**Wafer handling robot for 300 mm tools**

**Who and why**
- Refitters of wafer tools need a robot that lifts, turns and reaches to move one wafer between pods, aligner and load locks.
- We sell through dealers, whose technicians fit and repair it on site.

**Must fit**
- Deck opening 254 mm round, 270 mm square free around it. Along one side of the robot's axis: M6 screws 140 mm apart and 111 mm out, 7 mm holes 229 apart and 120 out, M8 levelling screws 204 apart and 109 out.
- Farthest wafer centre: 635 mm from the axis.
- Pod slots 10 mm apart; wafers 0.775 mm thick.
- Cabinet supply of 48 V and 24 V; vacuum of 61 to 81 kPa.

**Targets**
- Payload 0.2 kg; wafers up to 70 °C, touched only at the edge.
- Vertical travel 320 mm, at 200 mm/s.
- Half a turn with a wafer, arm drawn in: 1 s, within a 280 mm radius.
- Placing repeats within ±0.1 mm.
- Nothing thicker than 6.5 mm between wafers.
- Finds which slots are full.
- Turns either way without ever unwinding.
- If power or vacuum fails, the wafer stays held and the arm doesn't sink.
- ISO 14644-1 class 3; no air may leave the body above the deck.
- At most 640 mm below the deck's top, plugs included, and 160 mm above it when lowered.
- At most 40 kg, for two people.
- Whatever touches the wafer can be changed with the arm in place.

**Business**
- 300 a year; factory cost under $9,000.
- We are a precision machine shop with an assembly bench. There is no money for moulds or casting patterns, and two fitters build every robot.

---

## What 635 mm out and 280 mm round ask of the arm

Only a thin fork may enter a pod, so the hand's thick part stays behind the wafer's edge. That puts the wafer's centre 292 mm from the wrist. Two equal links must cover the other 343 mm, at least 171.5 mm each. I take 177.8 mm: straight, the arm reaches 2 × 177.8 + 292 = 647.6 mm, so it is still bent by 15 degrees a link at 635 mm.

Drawn in, each link stands at 128 degrees to the fork. The wrist is then 219 mm behind the axis, the hand's tail sweeps 247 mm and the wafer's far edge 223 mm.

The load cases are:

- **Lift:** about 16.8 kg moves with a full payload, or 165 N.
- **Arm extended:** its weight gives about 6 N m at the shoulder.
- **Half turn:** 360 deg/s reached in 0.15 s. With an estimated 0.05 kg m² drawn in, that takes 0.05 × 6.28 / 0.15 = 2.1 N m.

## Where the motors go

| Question | Chosen | Alternative | Why it loses |
|---|---|---|---|
| Shoulder and elbow | two direct-drive motors on nested spindles | geared servos | one arcminute of backlash is 0.18 mm at 635 mm |
| Wrist | belt keeps the fork radial | a third arm motor | 0.3 kg at the wrist adds 0.035 kg m², power lines cross two joints, and the cost aim has no room for another drive |
| Lift | ball screw | toothed belt straight from the motor | 165 N on a 16-tooth AT5 pulley needs 2.1 N m; the motor gives 0.64 |
| Grip | spring closes, vacuum opens | vacuum closes | the wafer is loose when vacuum fails |

The shoulder motors give 3 N m each, 8 at peak. Pulleys of 104, 52, 26 and 52 teeth turn the wrist back by half the elbow's angle, so the fork stays on a line through the robot's axis. At peak the elbow's belt pulls 8 / 0.0497 = 161 N of the 300 N it bears. In a stall the wrist's belt pulls 4 / 0.0124 = 322 N of 375 N. Each of these two belts is tensioned by a roller on an eccentric, set from below with the link closed.

The outer spindle runs in a preloaded pair of 50 × 65 × 7 bearings, 21 mm between centres: 6 / 0.021 = 290 N on each.

## A lift that fits under the deck

A 200 W servo drives the 16 × 10 mm screw through 16 and 24 teeth:

- Force: 0.64 × 1.5 × 2π / 0.010 × 0.9 = 540 N, against 165 N.
- Speed: 333 mm/s at 3000 rpm, limited to 250.
- Guides: the screw lifts 95 mm behind the column's axis, so (165 × 0.095 + 6) / 0.069 = 314 N, shared by two 15 mm rails.

Travel is 356 mm. At the upper bumper the carriage plate's shoulders are 2.5 mm under the flange, so this length of body is used up. A spring-applied brake on the motor is to hold the column; that takes 165 × 0.010 / (2π × 1.5) = 0.175 N m, which the motor's maker has to confirm.

That brake closes without power, but if the mains simply failed, the column would sink until it bites. The brief promises no help from the cabinet, so a supply monitor and two buffers come in the robot's box, and the technician fits them in the cabinet. The monitor watches the 48 V and the 24 V ahead of their buffers, because if the 48 V failed alone, the 24 V could hold the brake open. It must answer within 0.05 s; the drives then ramp to rest in 0.15 s and the brake closes in 0.1 s. That makes 0.3 s, and the buffers carry 48 V and 24 V through a stop for 0.5 s.

The 163 mm column runs in a 166 mm bore without a seal to rub. Sinking at 250 mm/s it displaces 5.2 l/s. A fan in the floor, rated 14 l/s in free air, should still draw more than that through its grille, so that air enters at the gap and leaves underneath.

## Holding a wafer by its edge

Blade and pads make 3 + 2.8 = 5.8 mm. Between wafers that leaves (10 − 0.775 − 5.8) / 2 = 1.7 mm above and below. Four ramps of 3 degrees touch only the wafer's edge. Fibres in channels under the blade look across the tips and find full slots.

The spring has 8 working coils of 0.45 mm wire: 70,000 × 0.45⁴ / (8 × 5.55³ × 8) = 0.26 N/mm. On a wafer it is compressed by 11.3 mm and pushes with 3.0 N. The half turn asks 0.2 kg × 4.2 m/s² = 0.84 N. A radial stop can ask more: at the elbow's full 720 deg/s the hand moves at up to 2 × 0.1778 × 6.28 = 2.23 m/s, and halting in 0.15 s takes 0.2 × 2.23 / 0.15 = 3.0 N, all that the spring has. The controller must therefore limit the radial speed with a wafer. Fully open, the spring pushes with 4.1 N, and 61 kPa on a 12 mm piston pulls with 6.9 N. The piston seals by its close fit alone, so no rubber drag eats into the 2.8 N between them.

## Made without moulds or patterns

At 300 a year, bar, plate and tube need only fixtures.

| Pieces | Material | Process and what it asks |
|---|---|---|
| Flange, links, lids, hand | aluminium 6061-T6 | milled, anodised; pockets with corner radii |
| Column, collar, drum, motor housings | aluminium 6061-T6 | turned, then drilled; seats share one axis |
| Spindles, posts, eccentrics | stainless 303 | turned; the spindles' and posts' bearing seats are ground |
| The arm's pulleys and joint hubs | aluminium 6061-T6 | turned from toothed stock |
| Fork | aluminium 6061-T6 | milled, hard anodised |
| Pads | acetal | milled; good to 80 °C, so a dearer plastic isn't needed |
| Plunger tip | PTFE | milled; the wafer's edge slides on it |
| Piston | brass C360 | turned, ground to its cylinder |
| Shell | stainless 304 | laser cut, rolled, polished |

Motors, bearings, rails, ball screw, belts, the lift's pulleys, encoders, slip rings, valve, fan and connectors are bought. So are the supply monitor and the buffers, which the model doesn't have.

## Lines that never wind up

Six lines hang in a rolling loop of 33 mm radius between body and column, over eight times the thickest line. A plug at the column's foot parts them. One cable and one vacuum tube go on to the hand, through a slip ring and a rotary union at shoulder, elbow and wrist. All three joints are therefore endless.

## Building and mending it

The lift is built on its spine, then stood on the bottom plate between two posts, under the flange. The arm is built on the bench from the column's collar: spindles and motors downward, links and hand upward. It is lowered through the flange and screwed to the lift's table. The loop's plug goes in from below, and the shell goes on last. Whether two fitters can build 300 a year isn't shown; assembly of the first robots must be timed.

To change the fork, a technician removes the hand's cover (four screws), frees the fibres, and removes the clamp (six screws). The dowels come away with the clamp, and the fork draws out forward with its pads. The plunger's tip then pulls off the front of its rod.

## Check against the brief

| Target | Verdict |
|---|---|
| Deck pattern, 270 mm square | met; the holes are at the brief's places, the flange is 254 × 254 mm, and the body, 251 mm across its screw heads, enters the 254 mm opening |
| 635 mm reach | met; 647.6 mm straight |
| 280 mm swing | met; 247 mm |
| Travel 320 mm, 200 mm/s | met; 356 mm, 250 mm/s |
| 0.2 kg; half turn in 1 s | about 0.65 s by calculation; to be tested |
| ±0.1 mm | an encoder count is 0.001 mm at full reach; belts and bearings to be tested |
| 6.5 mm between wafers | met; 5.8 mm |
| Edge contact, 70 °C | met; ramps, and acetal to 80 °C |
| Slot finding | beam fitted; to be tested |
| Endless turning | met |
| Supplies | 48 V and 24 V met; at 61 kPa the grip has 2.8 N left for friction, to be tested |
| Power or vacuum failure | wafer: the spring closes without power or vacuum, but the radial speed from which it holds through a stop has still to be set; lift: the stop takes 0.3 s of the 0.5 s buffered, by calculation; to be proved before release by switching off the mains, then each supply alone |
| Class 3, air downward | to be tested; the grille cuts the fan's flow |
| 640 mm below, 160 mm above | above: met, 139.5 mm; below: 571.5 mm, which leaves 68 for plugs, which aren't in the model and must be chosen to fit with their cables' bends |
| 40 kg | 30 to 32 kg estimated; to be weighed |
| Wafer contacts changed in place | met; pads with the fork, then the plunger's tip |
| $9,000 | not costed; the wrist without a motor, the acetal pads and pieces from bar and plate serve it; the supply monitor and the buffers add to it, at a cost still to be found |

These points stay open:

- The brake sits on the motor, so a broken lift belt lets the column sink. The belt's teeth bear 240 N, and the weight pulls with 15 N. A hand may be under the arm when it breaks, so before release the brake must act on the screw itself and close when the belt parts. This need is missed. Such a brake must bear 165 × 0.010 / 2π = 0.26 N m to hold the column, and more to stop a fall. Room for it and a way to sense the parted belt have still to be found, and the drop before it bites measured. The model still has the brake on the motor.
- The arm has no brake. Its drives stop it, and a relay then shorts the motors. If a drive itself fails, I estimate that a swing coasts 25 degrees drawn in and 45 at full reach. The refitters have yet to say whether their tools allow that; if not, both arm drives need brakes, which the model lacks.
- The links sag more as they extend. Levelled for the extended arm, the tips should stay within 0.5 mm of level in a pod; this is an estimate to be tested.
- The deck's screws all stand on one side, so its stiffness there affects the wafer's level. We must ask the refitters for that figure and work out the tilt.

design.py (build123d, millimetres) builds the pieces and their assembly, and ends with product, the parts list, where each made piece names the folder of its shop programs. Its other words: bodies: what moves as one, the first standing still; joins: how the copies of a body hold; joints: a tree, each at 0 in the pose drawn; stops: copies that meet at the end of a range; couples: gears, screws, belts and cables; springs: their two ends; cables: drawn only; order: each copy with the way it comes from, and how far; show: about six seconds of the product at work; stands: false if it is held, hung or bolted down; mounted: what a wall, door or bench holds; yearly: how many are made in a year; spec: the ratings, loads, sizes and flows of such a product; drives: what moves each axis; tools: tool points with their payload; unit: two parts of one bought reducer or screw. Part 1 of 4:

FILE: design.py
"""Three-axis atmospheric robot for 300 mm wafers: ball-screw lift, two concentric direct drives, belted two-link arm, edge-grip fork."""

from collections import namedtuple
from functools import cache
from math import acos, asin, atan2, cos, degrees, hypot, pi, radians, sin, tan

from build123d import *


# ---------------------------------------------------------------- sizes

PITCH = {1.6: 0.35, 2: 0.4, 2.5: 0.45, 3: 0.5, 4: 0.7, 5: 0.8, 6: 1, 8: 1.25}
CLEARANCE = {1.6: 1.8, 2: 2.4, 2.5: 2.9, 3: 3.4, 4: 4.5, 5: 5.5, 6: 6.6}
COUNTERBORE = {2.5: 5.2, 3: 6.1, 4: 7.5, 5: 9.5, 6: 10.5}
COUNTERSINK = {1.6: 3.2, 2: 4.48, 2.5: 5.6, 3: 6.72, 4: 8.96}
TIGHT, FREE = -0.02, 0.02  # reamed holes for pressed and for slipped pins
EASY = 0.1  # play of a dowel that only clocks a piece; twice as much where its mate is drilled in a jig
PILOT_PLAY, WIDE_PLAY = 0.04, 0.15  # comes off each spigot, the second off those over 90 across
PRESS, CLAMP_GAP = 0.01, 0.3  # on a ground journal; under a cap that clamps a bearing
EDGE = 0.5  # broken edges and lead-ins


def ring(count, radius, start=0):
    return [(radius * cos(radians(start + 360 * k / count)), radius * sin(radians(start + 360 * k / count))) for k in range(count)]


def pair(x, y):
    return [(x, -y), (x, y)]


def grid(xs, ys):
    return [(x, y) for x in xs for y in ys]


def moved(points, dx=0, dy=0, angle=0):
    c, s = cos(radians(angle)), sin(radians(angle))
    return [(dx + x * c - y * s, dy + x * s + y * c) for x, y in points]


LINK, WAFER_X, WAFER_R = 177.8, 292, 150
HEADING, FOLD = -29.5, 128  # the fork's direction, and each link's angle to it
STROKE, OVERRUN, LEAD, GRIP_STROKE = 356, 3, 10, 8

# Timing belts: pitch, what a pulley's tips lack of its pitch diameter, the belt's back, and a groove's depth and two widths
Teeth = namedtuple("Teeth", "pitch under back depth floor mouth")
AT3, AT5 = Teeth(3, 0.41, 0.8, 1.1, 1.5, 2.5), Teeth(5, 1.22, 1.5, 1.2, 2.5, 3.6)

# Body
FLANGE_R, FLANGE_T, FLANGE_Z, FLANGE_BORE, FLANGE_SPIGOT, FLANGE_CORNER = 127, 23.5, 571.5, 166, 2, 1
DECK_HOLES, LEVELLERS, DECK_BOLTS = grid((-114.5, 114.5), [-120]), grid((-102, 102), [-109]), grid((-70, 70), [-111])
DECK_HOLE_D, MOUTH_EDGE = 7, 0.3
DATA_PLATE, DATA_PLATE_R, DATA_PLATE_Y = (64, 18, 0.3), 1.5, -110
SHELL_R, SHELL_T, SHELL_Z, SHELL_H, SEAM_GAP, SHELL_EDGE = 124, 0.91, 1, 570.3, 0.4, 0.2
INSIDE_R = SHELL_R - SHELL_T - 0.02
END_R = INSIDE_R - 0.12  # of the flange's spigot and the bottom plate, which slide into the shell
BOTTOM_T = 12
FRAME_H = FLANGE_Z - FLANGE_SPIGOT - BOTTOM_T
SPINE_ANGLE, SEAM_ANGLE, POST_ANGLE = -45, 18, 192
SEAM_SCREWS = [(4 * (-1) ** (k + 1), 562 - 50 * k) for k in range(11)]  # degrees from the seam, height
FOOT_SCREWS = [(angle, BOTTOM_T / 2) for angle in (4, 75, 145, 215, 285, 356)]
SEAM_POST_X, SEAM_POST_W, SEAM_POST_SCREW, SEAM_POST_DOWEL = 97.7, 31, (102.5, 10.4), (105.3, 0)
CABLE_POST_X, CABLE_POST_W, CABLE_POST_SCREW, CABLE_POST_DOWEL = 100, 22.225, (115.5, 2.6), (106, 0)

# Lift, in the spine's frame: x outward, y across
SPINE_X, WING_T, SPINE_W, CHANNEL_W, CHANNEL_X, BACK_X, BACK_W, RIDGE, BELT_NOTCH = 84, 12, 136, 50, 114, 119, 58, 1.5, 29
SPINE_SCREWS, SPINE_DOWELS = pair(90, 42.6), pair(90, 33)
RAIL_Y, RAIL_W, RAIL_Z, RAIL_L, RAIL_PITCH = 56, 15, 68, 500, 60
RAIL_HOLES = [10 + RAIL_PITCH * k for k in range(9)]
BLOCK_H, BLOCK_W, BLOCK_L, BLOCK_HOLES, BLOCK_ZS = 28, 34, 61.4, grid((-13, 13), (-13, 13)), (107, 176)
SCREW_X, SCREW_D, LIFT_CENTRES = 95, 16, 99.8  # where a belt of 300 is taut
MOTOR_X = SCREW_X - LIFT_CENTRES
LIFT_BEARING, TOP_BEARING = (12, 28, 8), (10, 19, 5)  # 6001 and 6800: bore, outside, width
BRACKET_Z, BRACKET_H, MOTOR_SHELF, RETAINER_T, BUMPER_H = 42, 22, 8, 4, 8
BRACKET_SCREWS = grid((-37, 37), (5.5, 16.5))
RETAINER_SCREWS = grid((SCREW_X - 12, SCREW_X + 12), (-15.5, 15.5))
MOTOR_SCREWS, MOTOR_PILOT, MOTOR_FLANGE, MOTOR_SLIDE = ring(4, 35, 45), 50, 6.5, (-1, 8)  # 60 mm servo frame; it slides towards the screw to take the belt
MOTOR_SOCKETS = {"power": (14, 104), "brake": (-2, 128), "encoder": (12, 156)}  # y, and z above the floor
NUT_BAR, NUT_BAR_Y = (60, 10, 6), MOTOR_SCREWS[0][1]
LIFT_TEETH, LIFT_BORES, LIFT_PULLEY_Z = (16, 24), (11, 10), 16  # the motor's and the screw's
KEYS, KEY_L, KEY_Z = {10: (3, 1.8, 1.4), 11: (4, 2.5, 1.8)}, 14, 27.5  # DIN 6885 by shaft: width, depth in the shaft and in the hub
BUMPER_Z = BRACKET_Z + BRACKET_H + RETAINER_T
NUT_Z = BUMPER_Z + BUMPER_H + OVERRUN
NUT_D, NUT_L, NUT_FLANGE, NUT_FLATS, NUT_SCREWS = 28, 57, 10, 40, ring(4, 19, 45) + ring(2, 19, 90)  # SFU1610, flange to DIN 69051
NUT_WAY_W, NUT_WAY_X, NUT_WAY_ZS = 34, SCREW_X + NUT_FLATS / 2 + 0.8, (BUMPER_Z - 2, NUT_Z + STROKE + 24)  # the flange's groove in the spine
TOP_BLOCK_Z, TOP_BLOCK_H, TOP_BLOCK_SCREWS = NUT_Z + NUT_L + STROKE + OVERRUN + BUMPER_H, 12, [(-15, 6), (15, 6)]
FLOAT = 0.5  # a far bearing may slide so much each way as its shaft warms
SCREW_TOP = TOP_BLOCK_Z + FLOAT - 2
PLATE_X, PLATE_T, PLATE_W, PLATE_Z, PLATE_H = 40, 16, 148, 76, 146
CARRIAGE_SCREWS = [(side * RAIL_Y + dy, z + dz - PLATE_Z) for side in (-1, 1) for z in BLOCK_ZS for dy, dz in BLOCK_HOLES]
HOLDER_Z, HOLDER_H, HOLDER_W = NUT_Z + NUT_FLANGE, 30, 48
HOLDER_SCREWS, HOLDER_DOWELS = grid((-14, 14), (7, 23)), [(0, 7), (0, 23)]
TABLE_Z, TABLE_T = PLATE_Z + PLATE_H, 12
TABLE_SCREWS, TABLE_DOWELS = grid([PLATE_X + PLATE_T / 2], (-42, -14, 14, 42)), pair(PLATE_X + PLATE_T / 2, 28)
FLAG_Y, FLAG_Z, FLAG_W, FLAG_T, FLAG_LEGS, FLAG_R, FLAG_HOLES = 48, 99, 16, 0.91, (29.1, 5.5), 1.5, [(6, 8), (16, 8)]
FLAG_BEND = 90 - (SEAM_ANGLE - SPINE_ANGLE)
SENSOR_ZS, SENSOR_EARS = (98, 121, 472), (-9.5, 9.5)  # the limits trip 1 mm beyond the stroke, 2 mm before the bumpers

# Cable loop, in the cable post's frame, and the electrics on the bottom plate, in the spine's frame
LOOP_LINES = [(14, 4), (19.5, 3), (29.5, 4), (35, 3.5), (45, 4), (50.5, 3.5)]  # place along the comb, diameter
LOOP_X, LOOP_Y, LOOP_LOW = 34, (LOOP_LINES[0][0] + LOOP_LINES[-1][0]) / 2, 100  # the carriage comb's face, the band's middle, the loop's foot
COMB_W, COMB_H, COMB_Z, COMB_GRIP, COMB_CATCH, COMB_SQUEEZE = 10, 8, 320, 0.2, 0.5, 0.4
POST_COMB_SCREWS, CARRIAGE_COMB_SCREWS = [(-5, COMB_H / 2), (5, COMB_H / 2)], grid([LOOP_X - COMB_W / 2], (6, 2 * LOOP_Y - 6))
BAR_L, BAR_T, BAR_PITCH = 41.5, 5, 15.5
BAR_SCREWS = grid((-BAR_PITCH / 2, BAR_PITCH / 2), [0])
SOCKET_X, SOCKET_SIZE, PLUG_FLANGE, PLUG_H, PLUG_NOSE = 32, (12, 44, 22), (16, 62.5, 3), 15, (9, 41, 8)  # the column's connector
CARRIAGE_COMB_Z, SOCKET_Z, SOCKET_EAR_T = TABLE_Z - PLUG_FLANGE[2] - COMB_H, TABLE_Z + PLUG_H, 3
SOCKET_SCREWS = [(SOCKET_X, y) for _, y in CARRIAGE_COMB_SCREWS]
SHELF_Z, SHELF_T, SHELF_X, SHELF_ANGLES = SOCKET_Z + 4, 8, 12, (22, 68)
BOARD_X, BOARD_SIZE, BOARD_HOLES, PILLAR_H = -73, (60, 100, 1.6), grid((-25, 25), (-45, 45)), 12
BOARD_PLUGS = {  # x and y on the board
    "controller": (-1, 37), "supply": (-22, 26), "lift encoder": (23, 24), "lift brake": (23, 6), "sensors": (23, -10), "valve": (23, -26),
    "vacuum switch": (9, -43), "shoulder encoder": (-23, 2), "elbow encoder": (-23, -22), "hand": (-8, -43), "fan": (-9, -35.5), "relay": (8, -35.5)}
WELL_AT, WELL_SIZE, WELL_DEPTH = (-22, 78), (80, 50), 7
CONNECTORS, CONNECTOR_EARS, INLET_AT = [(-22, 62), (-22, 79)], (-31.75, 31.75), (-22, 95)  # D-sub shell size C
EARTH_AT, LUG_T, LUG_L = (-72, 64), 0.8, 8
VALVE_AT, SWITCH_AT, UNIT_EARS, UNIT_SIZE = (-10, -62), (-10, -98), [(0, -13), (0, 13)], (26, 18)
VENT_AT, VENT_PORT, THROTTLE_STUD = (7, 34), (5, 5.5), 4  # the valve's vent: M5, so deep
RELAY_AT, RELAY_SIZE, RELAY_EARS = (44, 58.5), (36, 27, 36), pair(0, 19)
FAN_AT, FAN_W, FAN_H, FAN_SCREWS = (40, -70), 60, 25, grid((-25, 25), (-25, 25))  # 60 mm fan, holes 50 apart
GRILLE_D, GRILLE = 8.5, ring(8, 14.5) + ring(14, 24.5)

# Column and shoulder drive
COLUMN_D, COLUMN_BORE, COLUMN_SEAT, TUBE_BORE, COLUMN_H, COLUMN_SCREW_R = 163, 149.2, 7, 146, 360, 77.6
COLUMN_Z = TABLE_Z + TABLE_T
COLLAR_Z, COLLAR_H, COLLAR_TOP, COLLAR_UNDER = COLUMN_Z + COLUMN_H, 16.5, 22, -6
MAIN_BEARING, SPINDLE_BEARING, JOINT_BEARING = (50, 65, 7), (25, 37, 7), (20, 32, 7)  # bore, outside, width
SPACER_H, RETAINER_H, RING_SCREWS = 14, 3.5, ring(6, 38.5, 30)
STATOR_D, STATOR_BORE, STATOR_L, ROTOR_D, ROTOR_BORE, ROTOR_L = 94, 60, 38, 59, 44, 28
HOUSING_D, HOUSING_H, HOUSING_TURN, HOUSING_SINK = 116, 60, -60, 18
HOUSING_SCREWS, HOUSING_THREADS = ring(3, 52.5), ring(3, 52.5, 60)
STATOR_Z, ROTOR_Z, HEAD_Z, SCALE_Z = -44, -39, -47, -52  # below a housing's top face
HEAD_ANGLE, LEADS_ANGLE, HEAD_SCREWS = -30, 90, pair(52, 9)
SPINDLE_TOP, SPINDLE_NUT_H, SPINDLE_THREAD, THREAD_SPAN, RELIEF_D, RELIEF_W = 628, 8, (48, 1), (-51, -41.5), 46.4, 2
SPINDLE_JOURNAL = SPINDLE_BEARING[0] + PRESS
WAVE_SPRING, WAVE_STRIP, WAVES, WAVE_ROOM = (31, 36.6), 0.45, 3, 2  # bore and outside; its fitted height
DRUM_SCREWS, DRUM_DOWEL = ring(6, 30.5), ring(1, 30.5, 30)
INNER_Z, INNER_L, INNER_BORE = 446, 202, 11.8
SCALE_SCREWS, SCALE_FLANGE, ROTOR_PIN_Z, ROTOR_PIN_OUT = ring(4, 19, 45), 3, ROTOR_Z + ROTOR_L - 2.5, 1.3
PULLEY_SCREWS, PULLEY_DOWEL = ring(4, 9.25, 45), ring(1, 9.25, 180)
END_CAP_H, SLIP_RING_SCREWS, SLIP_SHAFT_D, SLIP_SHAFT_TOP = 24, ring(3, 23, 60), 8, 15
LINE_TUBE_Z, LINE_TUBE_D, LINE_TUBE_WALL, LINE_TUBE_L, LINE_TUBE_SLOT = 447, 9.525, 0.7, 215, (6.35, 8)  # 3/8 inch tube
DRUM_Z, DRUM_H, DRUM_WEB, DRUM_PILOT = 611, 27, 12, 50
ARM_SCREWS, ARM_DOWEL = ring(8, 72, 22.5), ring(1, 56, 90)  # the screws stand close to the arm's wall

# Links
TIP_R, TIP_INSIDE, SHOULDER_INSIDE, ELBOW_INSIDE = 28, 26.3, 77.5, 25.5
LID_T, LID_BOSS, LID_LIP, LID_PLAY, LIP_INSET, LID_CHAMFER, SEAT_DEPTH = 3, 6, 1, 0.1, 1.6, 0.8, 0.8
LID_BOSS_D, PILLAR_D, PILLAR_INSET, PILLAR_FILLET, LID_SINK = 7, 9, 3.7, 2.5, 3.7
UPPER_Z, UPPER_H, UPPER_FLOOR, UPPER_SEAT = DRUM_Z + DRUM_H, 25, 4, 7
FORE_Z, FORE_H, FORE_FLOOR, FORE_SEAT = 667, 21.5, 4.3, 3.5
FORE_RIM = FORE_H - 0.2  # rim and saddle stay clear of the lid, which seats on its eight bosses alone
HAND_Z = 692.5
REAR_SCREW_Z, REAR_BOSS = 21.5, 5  # holds the upper lid's wide end from the side


def along_wall(root_inside, side, runs):
    """Places for pillars on a link's wall, so far from the start of its straight."""
    lean = degrees(asin((root_inside - TIP_INSIDE) / LINK))
    return moved([(run, side * (root_inside - PILLAR_INSET)) for run in runs], angle=-side * lean)


# Each lid is screwed down along both sides and so closes its link into a box; where a belt hugs the wall, the screws stand inside its loop
UPPER_WALL_PILLARS, UPPER_INNER_PILLARS = along_wall(SHOULDER_INSIDE, -1, (45, 83, 120)) + along_wall(SHOULDER_INSIDE, 1, (45, 77, 108)), [(141, 21)]
FORE_WALL_PILLARS, FORE_INNER_PILLARS = along_wall(ELBOW_INSIDE, -1, [52]) + along_wall(ELBOW_INSIDE, 1, (28, 55, 108, 135)), moved(grid((84, 112, 140), [0]), 0, -6.8, -4)
UPPER_PILLARS, FORE_PILLARS = UPPER_WALL_PILLARS + UPPER_INNER_PILLARS, FORE_WALL_PILLARS + FORE_INNER_PILLARS
UPPER_LIP_GAP = 50, 165  # the upper lid's lip runs round its two ends only

# Belts, elbow and wrist
SHOULDER_TEETH, HUB_TEETH, POST_TEETH = 104, 52, 26  # AT3
UPPER_BELT, FORE_BELT = (12.5, 8), (8.7, 10)  # lower edge above the link's underside, width
# In mid swing the idlers stretch belts of 600 and 477 to 80 and 160 N, half their peak pull; from end to end the belts' paths are 599.4 to 602.1 and 476.8 to 478.8
UPPER_IDLER, FORE_IDLER = (105, -20.7), (80, 9.2)
IDLER_BORE, IDLER_RING, IDLER_D, IDLER_H, IDLER_BOSS = 10, 12.4, 20, 12, 14
ECCENTRIC, ECCENTRIC_SWING, ECCENTRIC_WELL, SLOT_W = 2.6, 60, (15.6, 2.7), 3.2
ECCENTRIC_SCREWS = [(-ECCENTRIC, 0), (ECCENTRIC, 0)]  # it swings on the first; the second runs in a slot
FOOT_D, FOOT_T, POST_SEAT, POST_H, HUB_Z, HUB_H, HUB_TEETH_H, NECK_D = 44, 4.5, 9, 24, 5, 18, 11, 44
POST_FOOT_SCREWS, POST_TOP_SCREWS, POST_DOWEL_HOLES = ring(4, 17, 45), ring(3, 8, 60), ring(2, 8, 90)
HUB_SCREW_R, HUB_RECESS, WRIST_TRIM = 19, 1, 4  # the hand is set straight in slots: degrees each way, over half a tooth
HUB_SCREWS, HUB_DOWEL = ring(4, HUB_SCREW_R, 45), ring(1, HUB_SCREW_R, 67.5)
JACK_SCREWS, JACK_L = ring(4, HUB_SCREW_R), 5  # they push on the wrist's hub against its four screws, and set the fork's pitch and roll
CAP_Z, CAP_H, CAP_BORE, POST_PULLEY_H, POST_PULLEY_WEB, POST_DOWEL_IN, SHOULDER_PULLEY_H = POST_H - 1, 3.5, 12, 17.9, 11.8, 4.3, 31

# The hand's tube and cable on their way through the links; heights in a joint are from its post's foot
CAPSULE_D, CAPSULE_ROTOR, PORT_Z, PORT_D, WIRE_Y, WIRE_GROOVE = 12.5, (8.5, 17.8), 2.4, 2.5, -4.9, ((-FOOT_D / 2, 3), (-6, 7))  # the groove: from x, so deep
STEM_D, STEM_Z, STEM_NECK, STEM_GROOVE, STEM_LS = 5, 4, (4.8, 5.2), (3.3, 1, 2.5), (34.5, 26.8)  # the groove: root, from, to
STEM_FLATS = 4.5, 3.5  # across, long: a spanner holds the stem there while its barb is tightened
BARB_BODY, BARB_Z, DRIVER_W, DRIVER_DEPTH, DRIVER_BOSS = (5, 5, 6.5), 4.5, 5.2, 1.8, (12, 3.2)
BRIDGE_X, BRIDGE_Z, BRIDGE_T, BRIDGE_W, BRIDGE_HEAD, LID_GROOVE = 69, 22.3, 0.91, 16, (8, 23), (84, 7.94, 1.4)
BRIDGE_SCREWS = pair(BRIDGE_X, 7.5)
SADDLE_AT, SADDLE_D, SADDLE_W, SADDLE_Z, FORE_GROOVE = (20, -1.1), 10, 5.6, 19.5, (9, 34, 7.94, 1.3)  # the lid's groove: from, to, width, depth
LINE_PLUG, LINE_PLUGS_AT = (11, 10, 3.4), [(118, -6.5), (118, -3.5), (36.5, 15)]  # in upper arm, forearm and hand

# Hand: x from the wrist's axis, z from the housing's underside
HAND_H, SEAM_Z, ROOF_Z, BLADE_T, COVER_R = 18.5, 8.5, 17, 3, 6
HAND_REAR, COVER_FRONT, RUN_OUT, NECK_X, ROOT_X, NOSE_STEP, NOSE_X, ROOT_W = -28.5, 95, 86, 100, 108, 125, 139.5, 79
CLAMP_FACE, CLAMP_BEVEL = (134.5, 20), 2
HUB_FLOOR, HAND_FLOOR, NOSE_Z = 5.5, 1.8, 5
COVER_SCREWS, CLAMP_SCREWS, NOSE_SCREWS = pair(62, 23.5) + pair(88, 23.5), pair(116, 31) + pair(116, 9), pair(131, 31)
FORK_DOWELS = pair(122, 35.5)
TINE_START, TINE_KNEE, TIP_X, TIP_OUT, TIP_IN, TIP_ROOT, INNER_KNEE, CROTCH_X, CROTCH_R = 145, 376, 423.5, 95.5, 81, 409, (387, 62.5), 293, 30.5
TIP_Y = (TIP_OUT + TIP_IN) / 2
FIBRE_W, FIBRE_DEPTH, FIBRE_PATH = 1.6, 1.3, [(ROOT_X - 2, 15.5), (118, 15.5), (132, 23), (165, 23), (TINE_KNEE, TIP_Y), (421.7, TIP_Y)]
PAD_H, PAD_LEDGE, PAD_LEAD_IN, PAD_RAMP, PAD_BOSS = 2.8, 1.3, 0.8, 3, (3.2, 1.6)  # every ramp is as high as the ledge under a clamped wafer's edge, so the wafer lies level
TIP_PAD_ANGLE, TIP_PAD_SPAN, TIP_PAD_SCREWS = 36, (144.5, 154), [(152, -5.7), (152, 3.6)]
REAR_PAD_ANGLE, REAR_PAD_SPAN, REAR_PAD_L, REAR_STOP = 171, (144, 156.5), 29, 154
HEEL_X, HEEL_W, HEEL_PLAY, REAR_PAD_SCREWS = 161.3, 19, 0.3, pair(159.2, 7)  # a rear pad is screwed on by its heel, behind the backstop and under the clamp
PISTON_Z, PUSH_Z, PISTON_D, ROD_D, PUSH_D, SPIGOT_D, KNURL_D, GUIDE_X = 9.3, 13.7, 12, 3, 3.5, 2.5, 2, 126
CYLINDER_X, CYLINDER_SIZE, BORE_L, CYLINDER_SCREWS, PLUG_SET = 52, (30, 24, 15), 27, pair(72, 9), 2.3
PISTON_X, PISTON_L, YOKE_X, YOKE_T, TIP_SIZE, PLUNGER_X = 68, 10, 91, 3, (5, 12, 3.8), 141
SPRING_X, SPRING_L, SPRING_FREE, SPRING_D, SPRING_WIRE, SPRING_COILS = 56.5, 15.5, 23, 6, 0.45, 8
AMPLIFIER_AT, AMPLIFIER_SIZE, AMPLIFIER_EARS = (38.5, -14), (26, 12, 10), [(-8, 0), (8, 0)]
GRIP_SENSOR_AT, GRIP_SENSOR_SIZE, GRIP_SENSOR_EARS, MAGNET_Y, MAGNET_D = (88.5, 11.7), (12, 6.2, 10), [(-3, 0), (3, 0)], 5.5, 3
UNIT_FEET = CYLINDER_SCREWS + moved(AMPLIFIER_EARS, *AMPLIFIER_AT) + moved(GRIP_SENSOR_EARS, *GRIP_SENSOR_AT)

# ---------------------------------------------------------------- features

UP, DOWN = (Align.CENTER, Align.CENTER, Align.MIN), (Align.CENTER, Align.CENTER, Align.MAX)


def at(way, level, points):
    """Places on the face at that level which looks that way, each with its z out of the face."""
    k = "xyz".index(way[1])
    normal = [float(way[0] + "1") * (i == k) for i in range(3)]
    return [Plane(origin=(*p[:k], level, *p[k:]), z_dir=normal).location for p in points]


def around(radius, spots):
    """Places on a cylinder, from angles and heights, each with its z outward."""
    return [Rot(0, 0, angle) * Pos(radius, 0, z) * Rot(0, 90, 0) for angle, z in spots]


def drilled(places, d, depth):
    with Locations(*places):
        Cylinder(d / 2, depth, align=DOWN, mode=Mode.SUBTRACT)


def tapped(places, d, depth, through=False):
    drilled(places, d, depth)
    if not through:
        drilled(places, d - PITCH[d], depth + 2 * PITCH[d])


def reamed(places, d, depth):
    """A blind hole for a pin; the drill goes on beyond the reamer."""
    drilled(places, d, depth)
    drilled(places, round(d - 0.2, 1), depth + 0.6)


def dowelled(places, d, depth, play):
    """Through holes for two dowels: the first locates, the second only clocks."""
    drilled(places[:1], d + FREE, depth)
    drilled(places[1:], d + play, depth)


def broken(places, d, size):
    """The chamfer at a hole's mouth."""
    with Locations(*places):
        Cone(d / 2 - size, d / 2 + size, 2 * size, align=DOWN, mode=Mode.SUBTRACT)


def bored(places, d, depth):
    """A seat with its lead-in."""
    drilled(places, d, depth)
    broken(places, d, EDGE)


def counterbored(places, d, depth, sink):
    drilled(places, CLEARANCE[d], depth)
    drilled(places, COUNTERBORE[d], sink)


def countersunk(places, d, depth):
    drilled(places, CLEARANCE[d], depth)
    with Locations(*places):
        Cone(0, COUNTERSINK[d] / 2, COUNTERSINK[d] / 2, align=DOWN, mode=Mode.SUBTRACT)


def corners(profile, edge=EDGE):
    """A turned section (diameter, z and perhaps its own chamfer), counter-clockwise, as radii with its outside corners chamfered."""
    points, out = [Vector(p[0] / 2, p[1]) for p in profile], []
    for k, here in enumerate(points):
        back, ahead = (points[k - 1] - here).normalized(), (points[(k + 1) % len(points)] - here).normalized()
        size = profile[k][2] if len(profile[k]) > 2 else edge * (here.X > 0 and ahead.cross(back).Z > 0.99)
        out += [here + back * size, here + ahead * size] if size else [here]
    return [(p.X, p.Y) for p in out]


def section(profile, edge=EDGE):
    with BuildSketch(Plane.XZ) as half:
        Polygon(*corners(profile, edge), align=None)
    return half.sketch


def tube(bore, outside, height):
    return [(bore, 0), (outside, 0), (outside, height), (bore, height)]


def outline(points, z=0):
    """A flat face through corners (x, y and perhaps a radius)."""
    with BuildSketch(Plane.XY.offset(z)) as face:
        Polygon(*[p[:2] for p in points], align=None)
        for x, y, radius in [p for p in points if len(p) > 2]:
            fillet(face.vertices().sort_by_distance((x, y, 0))[0], radius)
    return face.sketch


def both_sides(half):
    """The corners on the -y side, from the rear forward, and their mirror image."""
    return [(x, -y, *r) for x, y, *r in half] + half[::-1]


def wrapped(wheels, z=0):
    """The face inside a band round wheels (x, y, radius), counter-clockwise; a negative radius presses on the band's back."""
    spans = []
    for (ax, ay, ar), (bx, by, br) in zip(wheels, wheels[1:] + wheels[:1]):
        out = atan2(by - ay, bx - ax) - acos((ar - br) / hypot(bx - ax, by - ay))
        spans.append((Vector(ax + ar * cos(out), ay + ar * sin(out)), Vector(bx + br * cos(out), by + br * sin(out))))
    with BuildSketch(Plane.XY.offset(z)) as face:
        with BuildLine():
            for (start, end), (following, _) in zip(spans, spans[1:] + spans[:1]):
                Line(start, end)
                TangentArc(end, following, tangent=end - start)
        make_face()
    return face.sketch


def link(root_r, tip_r, z=0):
    return wrapped([(0, 0, root_r), (LINK, 0, tip_r)], z)


def tip_d(teeth, form=AT3):
    return round(teeth * form.pitch / pi - form.under, 2)


def toothed(teeth, form=AT3):
    """The section of pulley stock."""
    tip = tip_d(teeth, form) / 2
    groove = [(tip + 0.05, -form.mouth / 2), (tip - form.depth, -form.floor / 2), (tip - form.depth, form.floor / 2), (tip + 0.05, form.mouth / 2)]
    return [point for k in range(teeth) for point in moved(groove, angle=360 * k / teeth)]


def grooves(teeth, z, form=AT3):
    return Face(Wire.make_circle(tip_d(teeth, form) / 2 + 1, Plane.XY.offset(z)), [Wire.make_polygon([(x, y, z) for x, y in toothed(teeth, form)])])


def rim(part, level):
    """The outer edges of the face at that height."""
    return part.faces().filter_by(Plane.XY).filter_by_position(Axis.Z, level - 0.01, level + 0.01).sort_by(SortBy.AREA)[-1].outer_wire().edges()


def keyhole(x, y, d, side):
    """A seat that grips a cable, and the throat through which it snaps in from that side."""
    drilled(at("+z", COMB_H, [(x, y)]), d - COMB_GRIP, COMB_H)
    with Locations((x + side * COMB_W / 2, y)):
        Box(COMB_W, d - COMB_CATCH, COMB_H, align=UP, mode=Mode.SUBTRACT)


def seat_x(face, d):
    """Where a line lies in a comb: it stands proud of that face, so that the bar squeezes it."""
    return face + COMB_SQUEEZE - d / 2


def clamp_seats(face):
    """Open seats for the loop's lines in a comb's face, and the threads for its bar."""
    for y, d in LOOP_LINES:
        with Locations((seat_x(face, d), y)):
            Cylinder(d / 2, COMB_H, align=UP, mode=Mode.SUBTRACT)
            Box(d, d, COMB_H, align=(Align.MIN, Align.CENTER, Align.MIN), mode=Mode.SUBTRACT)
    tapped(at("+x", face, moved(BAR_SCREWS, LOOP_Y, COMB_H / 2)), 3, COMB_W, through=True)


def frame_holes(way, level, depth, sinks):
    """Screws for the spine and the two posts, and the posts' dowels, alike in flange and bottom plate."""
    counterbored(at(way, level, moved(SPINE_SCREWS, angle=SPINE_ANGLE)), 5, depth, sinks[0])
    counterbored(at(way, level, POST_SCREWS), 4, depth, sinks[1])
    drilled(at(way, level, POST_DOWELS), 5 + FREE, depth)


POST_SCREWS = moved([SEAM_POST_SCREW], angle=SEAM_ANGLE) + moved([CABLE_POST_SCREW], angle=POST_ANGLE)
POST_DOWELS = moved([SEAM_POST_DOWEL], angle=SEAM_ANGLE) + moved([CABLE_POST_DOWEL], angle=POST_ANGLE)


def frame_ends(screws, d, dowels):
    for way, level in (("-z", 0), ("+z", FRAME_H)):
        tapped(at(way, level, screws), d, 12)
        reamed(at(way, level, dowels), 5 + TIGHT, 8)


# ---------------------------------------------------------------- body

# The flange's holes that a hand meets: places and diameter
TOP_MOUTHS = [(DECK_HOLES, DECK_HOLE_D), (DECK_BOLTS, COUNTERBORE[6]), (moved(SPINE_SCREWS, angle=SPINE_ANGLE), COUNTERBORE[5]), (POST_SCREWS, COUNTERBORE[4])]
UNDER_MOUTHS = [(DECK_HOLES, DECK_HOLE_D), (DECK_BOLTS, CLEARANCE[6])]


def make_flange():
    with BuildPart() as flange:
        with BuildSketch() as plan:
            with BuildLine():
                Polyline((-FLANGE_R, 0), (-FLANGE_R, -FLANGE_R), (FLANGE_R, -FLANGE_R), (FLANGE_R, 0))
                ThreePointArc((FLANGE_R, 0), (0, FLANGE_R), (-FLANGE_R, 0))
            make_face()
            fillet(plan.vertices().group_by(Axis.Y)[0], FLANGE_CORNER)
        extrude(amount=FLANGE_T)
        chamfer(rim(flange, 0) + rim(flange, FLANGE_T), EDGE)
        Cylinder(END_R, FLANGE_SPIGOT, align=DOWN)  # centres the shell
        bored(at("+z", FLANGE_T, [(0, 0)]), FLANGE_BORE, FLANGE_T + FLANGE_SPIGOT)
        drilled(at("+z", FLANGE_T, DECK_HOLES), DECK_HOLE_D, FLANGE_T)
        counterbored(at("+z", FLANGE_T, DECK_BOLTS), 6, FLANGE_T, 6.5)
        tapped(at("+z", FLANGE_T, LEVELLERS), 8, FLANGE_T, through=True)
        frame_holes("+z", FLANGE_T, FLANGE_T + FLANGE_SPIGOT, (5.3, 8))
        dowels = at("-z", -FLANGE_SPIGOT, moved(SPINE_DOWELS, angle=SPINE_ANGLE))
        reamed(dowels[:1], 5 + FREE, 10)
        drilled(dowels[1:], 5 + 2 * EASY, 10)
        for way, level, mouths in (("+z", FLANGE_T, TOP_MOUTHS), ("-z", 0, UNDER_MOUTHS)):
            for places, d in mouths:
                broken(at(way, level, places), d, MOUTH_EDGE)
    return flange.part


def make_data_plate():
    with BuildPart() as plate:
        with BuildSketch():
            RectangleRounded(*DATA_PLATE[:2], DATA_PLATE_R)
        extrude(amount=DATA_PLATE[2])
    return plate.part


def make_shell():
    with BuildPart() as shell:
        with BuildSketch():
            Circle(SHELL_R)
            Circle(SHELL_R - SHELL_T, mode=Mode.SUBTRACT)
            with Locations((SHELL_R, 0)):
                Rectangle(10, SEAM_GAP, mode=Mode.SUBTRACT)
        extrude(amount=SHELL_H)
        chamfer(shell.faces().sort_by(SortBy.AREA)[-1].edges(), SHELL_EDGE)  # the seam's and the rims' outer edges are broken as the shell is polished
        drilled(around(SHELL_R + 1, [(angle, z - SHELL_Z) for angle, z in SEAM_SCREWS + FOOT_SCREWS]), CLEARANCE[2.5], 4)
    return shell.part


def make_bottom_plate():
    turned = lambda points: moved(points, angle=SPINE_ANGLE)
    with BuildPart() as plate:
        Cylinder(END_R, BOTTOM_T, align=UP)
        chamfer(plate.edges().filter_by(GeomType.CIRCLE), EDGE)
        with BuildSketch():
            with Locations(Location(turned([WELL_AT])[0], SPINE_ANGLE)):
                RectangleRounded(*WELL_SIZE, 7)
        extrude(amount=WELL_DEPTH, mode=Mode.SUBTRACT)
        with BuildSketch():
            with Locations(*[Location(point, SPINE_ANGLE) for point in turned(CONNECTORS)]):
                RectangleRounded(57, 11.4, 3.5)  # D-sub shell size C
        extrude(amount=BOTTOM_T, mode=Mode.SUBTRACT)
        frame_holes("-z", 0, BOTTOM_T, (5.5, 5.5))
        dowelled(at("+z", BOTTOM_T, turned(SPINE_DOWELS)), 5, BOTTOM_T, 2 * EASY)
        tapped(at("+z", BOTTOM_T, turned(JACK_POSTS)), 3, BOTTOM_T, through=True)
        tapped(at("+z", BOTTOM_T, turned([INLET_AT])), 5, BOTTOM_T, through=True)
        tapped(at("+z", BOTTOM_T, turned(moved(BOARD_HOLES, BOARD_X) + UNIT_SCREWS)), 3, 7)
        tapped(at("+z", BOTTOM_T, turned([EARTH_AT])), 4, 7)
        drilled(at("+z", BOTTOM_T, turned(moved(GRILLE, *FAN_AT))), GRILLE_D, BOTTOM_T)  # the body's only outlet
        tapped(at("+z", BOTTOM_T, turned(moved(FAN_SCREWS, *FAN_AT))), 4, BOTTOM_T, through=True)
        tapped(around(END_R, [(SEAM_ANGLE + angle, z) for angle, z in FOOT_SCREWS]), 2.5, 6.5)
    return plate.part


JACK_POSTS = [(x + ear, y) for x, y in CONNECTORS for ear in CONNECTOR_EARS]
UNIT_SCREWS = moved(UNIT_EARS, *VALVE_AT) + moved(UNIT_EARS, *SWITCH_AT) + moved(RELAY_EARS, *RELAY_AT)


def make_spine():
    wing, half, channel, shoulder = SPINE_X + WING_T, SPINE_W / 2, CHANNEL_W / 2, -RAIL_Y - RAIL_W / 2
    rear = [(SPINE_X, channel), (CHANNEL_X, channel), (CHANNEL_X, -channel), (SPINE_X, -channel), (SPINE_X, shoulder), (SPINE_X - RIDGE, shoulder), (SPINE_X - RIDGE, -half)]
    with BuildPart() as spine:
        extrude(outline([*rear, *both_sides([(wing, half), (wing, BACK_W / 2), (BACK_X, BACK_W / 2)]), (SPINE_X, half)]), FRAME_H, dir=(0, 0, 1))
        with BuildSketch(Plane.YZ.offset(CHANNEL_X)):
            RectangleRounded(CHANNEL_W - 2, 2 * BELT_NOTCH, 7)
        extrude(amount=BACK_X - CHANNEL_X, mode=Mode.SUBTRACT)
        with BuildSketch(Plane.YZ.offset(CHANNEL_X)):
            with Locations((0, sum(NUT_WAY_ZS) / 2 - BOTTOM_T)):
                RectangleRounded(NUT_WAY_W, NUT_WAY_ZS[1] - NUT_WAY_ZS[0], 10)
        extrude(amount=NUT_WAY_X - CHANNEL_X, mode=Mode.SUBTRACT)
        tapped(at("-x", SPINE_X, grid((-RAIL_Y, RAIL_Y), [RAIL_Z - BOTTOM_T + z for z in RAIL_HOLES])), 4, WING_T, through=True)
        drilled(at("+x", wing, moved(BRACKET_SCREWS, 0, BRACKET_Z - BOTTOM_T)), CLEARANCE[5], WING_T)
        countersunk(at("+x", BACK_X, moved(TOP_BLOCK_SCREWS, 0, TOP_BLOCK_Z - BOTTOM_T)), 4, BACK_X - CHANNEL_X)
        frame_ends(SPINE_SCREWS, 5, SPINE_DOWELS)
    return spine.part


def make_seam_post():
    with BuildPart() as post:
        with BuildSketch():
            Circle(INSIDE_R)
            with Locations((SEAM_POST_X, 0)):
                Rectangle(SHELL_R, SEAM_POST_W, align=(Align.MIN, Align.CENTER), mode=Mode.INTERSECT)
        extrude(amount=FRAME_H)
        frame_ends([SEAM_POST_SCREW], 4, [SEAM_POST_DOWEL])
        tapped(around(INSIDE_R, [(angle, z - BOTTOM_T) for angle, z in SEAM_SCREWS]), 2.5, 6.5)
        tapped(at("-x", SEAM_POST_X, grid(SENSOR_EARS, [z - BOTTOM_T for z in SENSOR_ZS])), 3, 7)
    return post.part


def make_cable_post():
    with BuildPart() as post:
        with Locations((CABLE_POST_X + CABLE_POST_W / 2, 0)):
            Box(CABLE_POST_W, CABLE_POST_W, FRAME_H, align=UP)
        frame_ends([CABLE_POST_SCREW], 4, [CABLE_POST_DOWEL])
        tapped(at("-x", CABLE_POST_X, moved(POST_COMB_SCREWS, 0, COMB_Z - BOTTOM_T)), 3, 7.5)
    return post.part


def make_post_comb():
    x = CABLE_POST_X - COMB_W / 2
    with BuildPart() as comb:
        with BuildSketch():
            with Locations((x, 0)):
                RectangleRounded(COMB_W, 2 * LOOP_LINES[-1][0] + COMB_W, 2)
        extrude(amount=COMB_H)
        for y, d in LOOP_LINES:
            keyhole(x, -y, d, -1)
        clamp_seats(CABLE_POST_X)
        drilled(at("+x", CABLE_POST_X, POST_COMB_SCREWS), CLEARANCE[3], COMB_W)
    return comb.part


def make_carriage_comb():
    (x, first), (_, last) = CARRIAGE_COMB_SCREWS
    with BuildPart() as comb:
        with BuildSketch():
            with Locations((x, LOOP_Y)):
                SlotCenterToCenter(last - first, COMB_W, rotation=90)
        extrude(amount=COMB_H)
        clamp_seats(LOOP_X)
        drilled(at("+z", COMB_H, CARRIAGE_COMB_SCREWS), CLEARANCE[3], COMB_H)
    return comb.part


@cache
def make_comb_bar():
    with BuildPart() as bar:
        with BuildSketch():
            RectangleRounded(BAR_L, COMB_H, 1)
        extrude(amount=BAR_T)
        drilled(at("+z", BAR_T, BAR_SCREWS), CLEARANCE[3], BAR_T)
    return bar.part


def make_board():
    with BuildPart() as board:
        Box(*BOARD_SIZE, align=UP)
        drilled(at("+z", BOARD_SIZE[2], BOARD_HOLES), 3.2, BOARD_SIZE[2])
    return board.part


# ---------------------------------------------------------------- lift


def make_lift_bracket():
    rear, step, travel = MOTOR_X - 36, 62, MOTOR_SLIDE[1] - MOTOR_SLIDE[0]
    with BuildPart() as bracket:
        extrude(outline(both_sides([(rear, 36, 6), (step - 16, 36, 10), (step - 4, 44, 4), (SPINE_X, 44), (SPINE_X, 21, 3.5), (CHANNEL_X - 1, 21, 3)])), BRACKET_H)
        with Locations((step, 0, MOTOR_SHELF)):
            Box(120, 100, BRACKET_H, align=(Align.MAX, Align.CENTER, Align.MIN), mode=Mode.SUBTRACT)
        with BuildSketch():
            with Locations((MOTOR_X + sum(MOTOR_SLIDE) / 2, 0)):
                SlotCenterToCenter(travel, MOTOR_PILOT + 0.2)
                with Locations(*MOTOR_SCREWS):
                    SlotCenterToCenter(travel, CLEARANCE[4])
        extrude(amount=MOTOR_SHELF, mode=Mode.SUBTRACT)
        bored(at("+z", BRACKET_H, [(SCREW_X, 0)]), LIFT_BEARING[1], 2 * LIFT_BEARING[2])
        drilled(at("+z", BRACKET_H, [(SCREW_X, 0)]), 23, BRACKET_H)
        tapped(at("+z", BRACKET_H, RETAINER_SCREWS), 3, 7)
        tapped(at("+x", SPINE_X, BRACKET_SCREWS), 5, 10)
    return bracket.part


def make_motor_nut_bar():
    with BuildPart() as bar:
        with BuildSketch():
            RectangleRounded(*NUT_BAR[:2], 2)
        extrude(amount=NUT_BAR[2])
        tapped(at("+z", NUT_BAR[2], [(x, 0) for x, y in MOTOR_SCREWS if y > 0]), 4, NUT_BAR[2], through=True)
    return bar.part


def make_screw_retainer():
    with BuildPart() as plate:
        with BuildSketch():
            with Locations((SCREW_X, 0)):
                RectangleRounded(34, 42, 3)
                Circle(10, mode=Mode.SUBTRACT)
        extrude(amount=RETAINER_T)
        countersunk(at("+z", RETAINER_T, RETAINER_SCREWS), 3, RETAINER_T)
    return plate.part


SCREW_COLLAR = tube(12.1, 16.5, 6)


def make_screw_collar():
    with BuildPart() as collar:
        revolve(section(SCREW_COLLAR, 0.3), Axis.Z)
    return collar.part


def make_top_block():
    with BuildPart() as block:
        extrude(outline(both_sides([(COLUMN_D / 2 + 1, 20, 6), (CHANNEL_X, 20)])), TOP_BLOCK_H)
        bored(at("-z", 0, [(SCREW_X, 0)]), TOP_BEARING[1] + FREE, TOP_BEARING[2] + 2 * FLOAT)
        drilled(at("-z", 0, [(SCREW_X, 0)]), 16, TOP_BLOCK_H)
        tapped(at("+x", CHANNEL_X, TOP_BLOCK_SCREWS), 4, 8.5)
    return block.part


def make_carriage_plate():
    half, shoulder, neck = PLATE_W / 2, PLATE_H - 14, 56
    with BuildPart() as plate:
        with BuildSketch(Plane.YZ.offset(PLATE_X)):
            add(outline([(-half, 0, 3), (half, 0, 3), (half, shoulder, 3), (neck, shoulder, 7), (neck, PLATE_H), (-neck, PLATE_H), (-neck, shoulder, 7), (-half, shoulder, 3)]))
            with Locations((0, 86)):
                RectangleRounded(56, 66, 10, mode=Mode.SUBTRACT)
        extrude(amount=PLATE_T)
        counterbored(at("-x", PLATE_X, CARRIAGE_SCREWS), 4, PLATE_T, 4.5)
        counterbored(at("-x", PLATE_X, moved(HOLDER_SCREWS, 0, HOLDER_Z - PLATE_Z)), 5, PLATE_T, 5.5)
        dowelled(at("-x", PLATE_X, moved(HOLDER_DOWELS, 0, HOLDER_Z - PLATE_Z)), 5, PLATE_T, 2 * EASY)
        tapped(at("-x", PLATE_X, moved(FLAG_HOLES, FLAG_Y, FLAG_Z - PLATE_Z)), 3, 7)
        tapped(at("+z", PLATE_H, TABLE_SCREWS), 5, 11)
        reamed(at("+z", PLATE_H, TABLE_DOWELS), 5 + TIGHT, 8)
    return plate.part


NUT_SEAT = NUT_D + 0.4  # the nut is run up and down the screw before its screws are tightened


def make_nut_holder():
    face = PLATE_X + PLATE_T
    with BuildPart() as holder:
        extrude(outline(both_sides([(face, HOLDER_W / 2), (CHANNEL_X - 1.2, HOLDER_W / 2, 4)])), HOLDER_H)
        bored(at("-z", 0, [(SCREW_X, 0)]), NUT_SEAT, HOLDER_H)
        tapped(at("-z", 0, moved(NUT_SCREWS, SCREW_X)), 5, 11.5)
        tapped(at("-x", face, HOLDER_SCREWS), 5, 11)
        reamed(at("-x", face, HOLDER_DOWELS), 5 + TIGHT, 8)
    return holder.part


TABLE_PILOT = COLUMN_BORE - WIDE_PLAY
TABLE = [(50, 0), (COLUMN_D, 0), (COLUMN_D, TABLE_T), (TABLE_PILOT, TABLE_T), (TABLE_PILOT, TABLE_T + 3), (140, TABLE_T + 3), (140, TABLE_T), (50, TABLE_T)]
COLUMN_HOLES = ring(8, COLUMN_SCREW_R, 22.5)
COLUMN_SCREWS = [(x, y) for x, y in COLUMN_HOLES if x < PLATE_X]  # those under the table that a key reaches
POST_TURN = POST_ANGLE - SPINE_ANGLE


def connector_window(turn=0):
    with BuildSketch() as window:
        with Locations(Location(moved([(SOCKET_X, LOOP_Y)], angle=turn)[0], turn)):
            RectangleRounded(SOCKET_SIZE[0] + 1, SOCKET_SIZE[1] + 1, 3.5)
    return window.sketch


def make_table():
    with BuildPart() as table:
        revolve(section(TABLE), Axis.Z)
        extrude(connector_window(POST_TURN), TABLE_T, mode=Mode.SUBTRACT)
        counterbored(at("+z", TABLE_T, TABLE_SCREWS), 5, TABLE_T, 5.5)
        dowelled(at("+z", TABLE_T, TABLE_DOWELS), 5, TABLE_T, 2 * EASY)
        drilled(at("+z", TABLE_T, COLUMN_SCREWS), CLEARANCE[3], TABLE_T)
        tapped(at("+z", TABLE_T, moved(CARRIAGE_COMB_SCREWS, angle=POST_TURN)), 3, TABLE_T, through=True)
    return table.part


def make_flag():
    with BuildPart() as flag:
        with BuildSketch(Plane.XZ):
            with BuildLine():
                leg = Line((0, FLAG_T / 2), (FLAG_LEGS[0], FLAG_T / 2))
                bend = JernArc(leg @ 1, leg % 1, FLAG_R + FLAG_T / 2, FLAG_BEND)
                Line(bend @ 1, bend @ 1 + bend % 1 * FLAG_LEGS[1])
            trace(line_width=FLAG_T)
        extrude(amount=FLAG_W, dir=(0, 1, 0))
        drilled(at("+z", FLAG_T, FLAG_HOLES), CLEARANCE[3], FLAG_T)
    return flag.part


# ---------------------------------------------------------------- column and shoulder drive

COLUMN = [(COLUMN_BORE, 0), (COLUMN_D, 0), (COLUMN_D, COLUMN_H), (COLUMN_BORE, COLUMN_H), (COLUMN_BORE, COLUMN_H - COLUMN_SEAT), (TUBE_BORE, COLUMN_H - COLUMN_SEAT, 0),
          (TUBE_BORE, COLUMN_SEAT, 0), (COLUMN_BORE, COLUMN_SEAT)]


def make_column():
    with BuildPart() as column:
        revolve(section(COLUMN, 0.3), Axis.Z)
        tapped(at("-z", 0, COLUMN_SCREWS), 3, 9)
        tapped(at("+z", COLUMN_H, COLUMN_HOLES), 3, 9)
        countersunk(around(COLUMN_D / 2, [(POST_TURN + angle, SHELF_Z + SHELF_T / 2 - COLUMN_Z) for angle in SHELF_ANGLES]), 3, 10)
    return column.part


def make_socket_shelf():
    """It holds the column's socket, face down, over the table's window; the plug goes in from under the table."""
    radius = TUBE_BORE / 2 - FREE
    with BuildPart() as shelf:
        with BuildSketch() as plan:
            Circle(radius)
            with Locations((SHELF_X, 0)):
                Rectangle(radius, radius, align=(Align.MIN, Align.MIN), mode=Mode.INTERSECT)
            fillet(plan.vertices(), 3)
        extrude(amount=SHELF_T)
        extrude(connector_window(), SHELF_T, mode=Mode.SUBTRACT)
        tapped(at("+z", SHELF_T, SOCKET_SCREWS), 3, SHELF_T, through=True)
        tapped(around(radius, [(angle, SHELF_T / 2) for angle in SHELF_ANGLES]), 3, 8.5)
    return shelf.part


HOUSING_PILOT, RING_SEAT = STATOR_D - WIDE_PLAY, COLLAR_TOP - CLAMP_GAP

COLLAR = [(61, -9), (HOUSING_PILOT, -9), (HOUSING_PILOT, COLLAR_UNDER), (TABLE_PILOT, COLLAR_UNDER), (TABLE_PILOT, 0), (COLUMN_D, 0, 0.3),
          (COLUMN_D, COLLAR_H), (148, COLLAR_H), (148, 20), (88, 20), (88, RING_SEAT), (MAIN_BEARING[1], RING_SEAT), (MAIN_BEARING[1], COLLAR_UNDER), (61, COLLAR_UNDER)]
COLLAR_SCREWS = ring(8, COLUMN_SCREW_R)


def make_collar():
    with BuildPart() as collar:
        revolve(section(COLLAR), Axis.Z)
        counterbored(at("+z", COLLAR_H, COLLAR_SCREWS), 3, COLLAR_H, 4)
        tapped(at("+z", RING_SEAT, RING_SCREWS), 3, 8)
        tapped(at("-z", COLLAR_UNDER, HOUSING_SCREWS), 4, 9.5)
    return collar.part


# The two spacers are ground together, to one length within 0.002, and so keep the preload that the bearings are matched for.
BEARING_RING, OUTER_SPACER, INNER_SPACER = tube(61, 88, RETAINER_H), tube(61, MAIN_BEARING[1] - 0.1, SPACER_H), tube(MAIN_BEARING[0] + 0.1, 54.5, SPACER_H)


def make_bearing_ring():
    with BuildPart() as plate:
        revolve(section(BEARING_RING, 0.3), Axis.Z)
        countersunk(at("+z", RETAINER_H, RING_SCREWS), 3, RETAINER_H)
    return plate.part


def make_outer_spacer():
    with BuildPart() as spacer:
        revolve(section(OUTER_SPACER, 0.3), Axis.Z)
    return spacer.part


def make_inner_spacer():
    with BuildPart() as spacer:
        revolve(section(INNER_SPACER, 0.3), Axis.Z)
    return spacer.part


SEAT_D = ROTOR_BORE - 0.04  # rotors and scale hubs slide on; a pin drives each rotor, and the hub's screws clamp it to a shoulder
# The inner spindle's lower bearing, next to its scale, is tight in both rings; the upper one's outer ring slides, and a wave spring on it preloads both
FLOATING_SEAT = SPINDLE_BEARING[1] + FREE, SPINDLE_BEARING[2] + FLOAT
OUTER_SPINDLE = [(32, -94), (SEAT_D, -94), (SEAT_D, THREAD_SPAN[0]), (SPINDLE_THREAD[0], THREAD_SPAN[0], 0.8), (SPINDLE_THREAD[0], THREAD_SPAN[1], 0), (RELIEF_D, THREAD_SPAN[1]),
                 (RELIEF_D, THREAD_SPAN[1] + RELIEF_W), (MAIN_BEARING[0], THREAD_SPAN[1] + RELIEF_W),
                 (MAIN_BEARING[0], -12), (54.5, -12), (54.5, -7), (70 - PILOT_PLAY, -7), (70 - PILOT_PLAY, 0), (FLOATING_SEAT[0], 0), (FLOATING_SEAT[0], -FLOATING_SEAT[1]),
                 (32, -FLOATING_SEAT[1])]


def rotor_seat(end):
    """The threads for the scale hub in the seat's end at that height, and the place of the rotor's pin."""
    tapped(at("-z", end, SCALE_SCREWS), 2.5, 7.5)
    return around(SEAT_D / 2, [(0, end + ROTOR_PIN_Z - SCALE_Z + 2)])


def make_outer_spindle():
    with BuildPart() as spindle:
        revolve(section(OUTER_SPINDLE), Axis.Z)
        tapped(at("+z", 0, DRUM_SCREWS), 4, 7, through=True)
        drilled(at("+z", 0, DRUM_DOWEL), 3 + TIGHT, 7)
        drilled(rotor_seat(OUTER_SPINDLE[0][1]), 3 + TIGHT, 7)
    return spindle.part


SPINDLE_NUT = [(SPINDLE_THREAD[0], 0, 0), (58, 0), (58, SPINDLE_NUT_H - 1.5), (54.5, SPINDLE_NUT_H - 1.5), (54.5, SPINDLE_NUT_H), (SPINDLE_THREAD[0], SPINDLE_NUT_H, 0)]


def make_spindle_nut():
    with BuildPart() as nut:
        revolve(section(SPINDLE_NUT, 0.3), Axis.Z)
        drilled(at("-z", 0, ring(4, 26.5, 45)), 2.6, 4)  # for a pin spanner
    return nut.part


MOTOR_HOUSING = [(88, -HOUSING_H - 3), (HOUSING_PILOT, -HOUSING_H - 3), (HOUSING_PILOT, -HOUSING_H), (HOUSING_D, -HOUSING_H), (HOUSING_D, 0), (STATOR_D, 0), (STATOR_D, STATOR_Z), (88, STATOR_Z)]


def make_motor_housing():
    with BuildPart() as housing:
        revolve(section(MOTOR_HOUSING), Axis.Z)
        with BuildSketch(Plane.XY.offset(HEAD_Z)):
            for angle, width in ((HEAD_ANGLE, 26), (LEADS_ANGLE, 14)):
                with PolarLocations(50, 1, angle):
                    Rectangle(24, width)
        extrude(amount=-HOUSING_H, mode=Mode.SUBTRACT)
        counterbored(at("-z", -HOUSING_H, HOUSING_SCREWS), 4, HOUSING_H, HOUSING_SINK)
        tapped(at("-z", -HOUSING_H, HOUSING_THREADS), 4, 9.5)
        tapped(at("-z", HEAD_Z, moved(HEAD_SCREWS, angle=HEAD_ANGLE)), 2.5, 6)
    return housing.part


SCALE_FOOT = -2 - CLAMP_GAP - SCALE_FLANGE
SCALE_HUB = [(32, SCALE_FOOT), (48 - PILOT_PLAY, SCALE_FOOT), (48 - PILOT_PLAY, 0), (60, 0), (60, 3), (52, 3), (52, ROTOR_Z - SCALE_Z), (ROTOR_BORE, ROTOR_Z - SCALE_Z),
             (ROTOR_BORE, SCALE_FOOT + SCALE_FLANGE), (32, SCALE_FOOT + SCALE_FLANGE)]


def make_scale_hub():
    with BuildPart() as hub:
        revolve(section(SCALE_HUB, 0.3), Axis.Z)
        drilled(at("-z", SCALE_FOOT, SCALE_SCREWS), CLEARANCE[2.5], SCALE_FLANGE)
    return hub.part


INNER_SPINDLE = [(INNER_BORE, 0), (SPINDLE_JOURNAL, 0), (SPINDLE_JOURNAL, 17), (28.5, 17), (28.5, 28), (SEAT_D, 28), (SEAT_D, 71), (47, 71), (47, 75), (28.5, 75),
                 (28.5, 175), (SPINDLE_JOURNAL, 175), (SPINDLE_JOURNAL, INNER_L), (INNER_BORE, INNER_L, 0.3)]


def make_inner_spindle():
    with BuildPart() as spindle:
        revolve(section(INNER_SPINDLE), Axis.Z)
        tapped(at("+z", INNER_L, PULLEY_SCREWS), 3, 7)
        reamed(at("+z", INNER_L, PULLEY_DOWEL), 3 + TIGHT, 5)
        reamed(rotor_seat(INNER_SPINDLE[5][1]), 3 + TIGHT, 6 - ROTOR_PIN_OUT)
    return spindle.part


TIGHT_SEAT, SLIP_RING_SEAT = (SPINDLE_BEARING[1] + TIGHT, -12), (37, 2 - END_CAP_H)  # diameter, floor
END_CAP = [(SLIP_RING_SEAT[0], -END_CAP_H), (56, -END_CAP_H), (56, -9), (HOUSING_D, -9), (HOUSING_D, 0), (STATOR_D, 0), (STATOR_D, -3.5), (TIGHT_SEAT[0], -3.5), TIGHT_SEAT,
           (34, TIGHT_SEAT[1], 0.3), (34, SLIP_RING_SEAT[1], 0.3), SLIP_RING_SEAT]


def make_end_cap():
    with BuildPart() as cap:
        revolve(section(END_CAP), Axis.Z)
        drilled(at("+z", 0, HOUSING_THREADS), CLEARANCE[4], 9)
        tapped(at("-z", -END_CAP_H, SLIP_RING_SCREWS), 3, 8)
    return cap.part


def make_line_tube():
    """It turns with the upper arm and drives the slip ring, so that the lines in it never twist; its two prongs float in the bridge."""
    width, depth = LINE_TUBE_SLOT
    with BuildPart() as duct:
        revolve(section(tube(LINE_TUBE_D - 2 * LINE_TUBE_WALL, LINE_TUBE_D, LINE_TUBE_L), 0), Axis.Z)
        with BuildSketch(Plane.YZ):
            with Locations((0, LINE_TUBE_L)):
                SlotOverall(2 * depth, width, rotation=90)
        extrude(amount=LINE_TUBE_D, both=True, mode=Mode.SUBTRACT)
    return duct.part


DRUM_SEAT = SPINDLE_TOP - DRUM_Z
DRUM = [(150, 0), (COLUMN_D, 0), (COLUMN_D, DRUM_H, 0.3), (DRUM_PILOT - PILOT_PLAY, DRUM_H), (DRUM_PILOT - PILOT_PLAY, DRUM_H + 3), (33, DRUM_H + 3), (33, DRUM_SEAT + WAVE_ROOM, 0.3),
        (SPINDLE_BEARING[1] + EASY, DRUM_SEAT + WAVE_ROOM), (SPINDLE_BEARING[1] + EASY, DRUM_SEAT), (70, DRUM_SEAT), (70, DRUM_H - DRUM_WEB), (150, DRUM_H - DRUM_WEB)]


def make_drum():
    with BuildPart() as drum:
        revolve(section(DRUM), Axis.Z)
        counterbored(at("+z", DRUM_H, DRUM_SCREWS), 4, DRUM_WEB, 4.5)
        drilled(at("+z", DRUM_H, DRUM_DOWEL), 3 + EASY, DRUM_WEB)
        tapped(at("+z", DRUM_H, ARM_SCREWS), 4, DRUM_WEB, through=True)
        reamed(at("+z", DRUM_H, ARM_DOWEL), 3 + TIGHT, 6)
    return drum.part


PULLEY_SEAT = INNER_Z + INNER_L - SPINDLE_TOP
SHOULDER_PULLEY = [(SPINDLE_JOURNAL + PILOT_PLAY, 0, 0.3), (28.6, 0, 0.3), (28.6, 2), (32, 4), (32, PULLEY_SEAT + 1.5), (tip_d(SHOULDER_TEETH), PULLEY_SEAT + 1.5, 0.3),
                   (tip_d(SHOULDER_TEETH), SHOULDER_PULLEY_H, 0.3), (92, SHOULDER_PULLEY_H), (92, PULLEY_SEAT + 5), (12, PULLEY_SEAT + 5), (12, PULLEY_SEAT, 0.3),
                   (SPINDLE_JOURNAL + PILOT_PLAY, PULLEY_SEAT)]
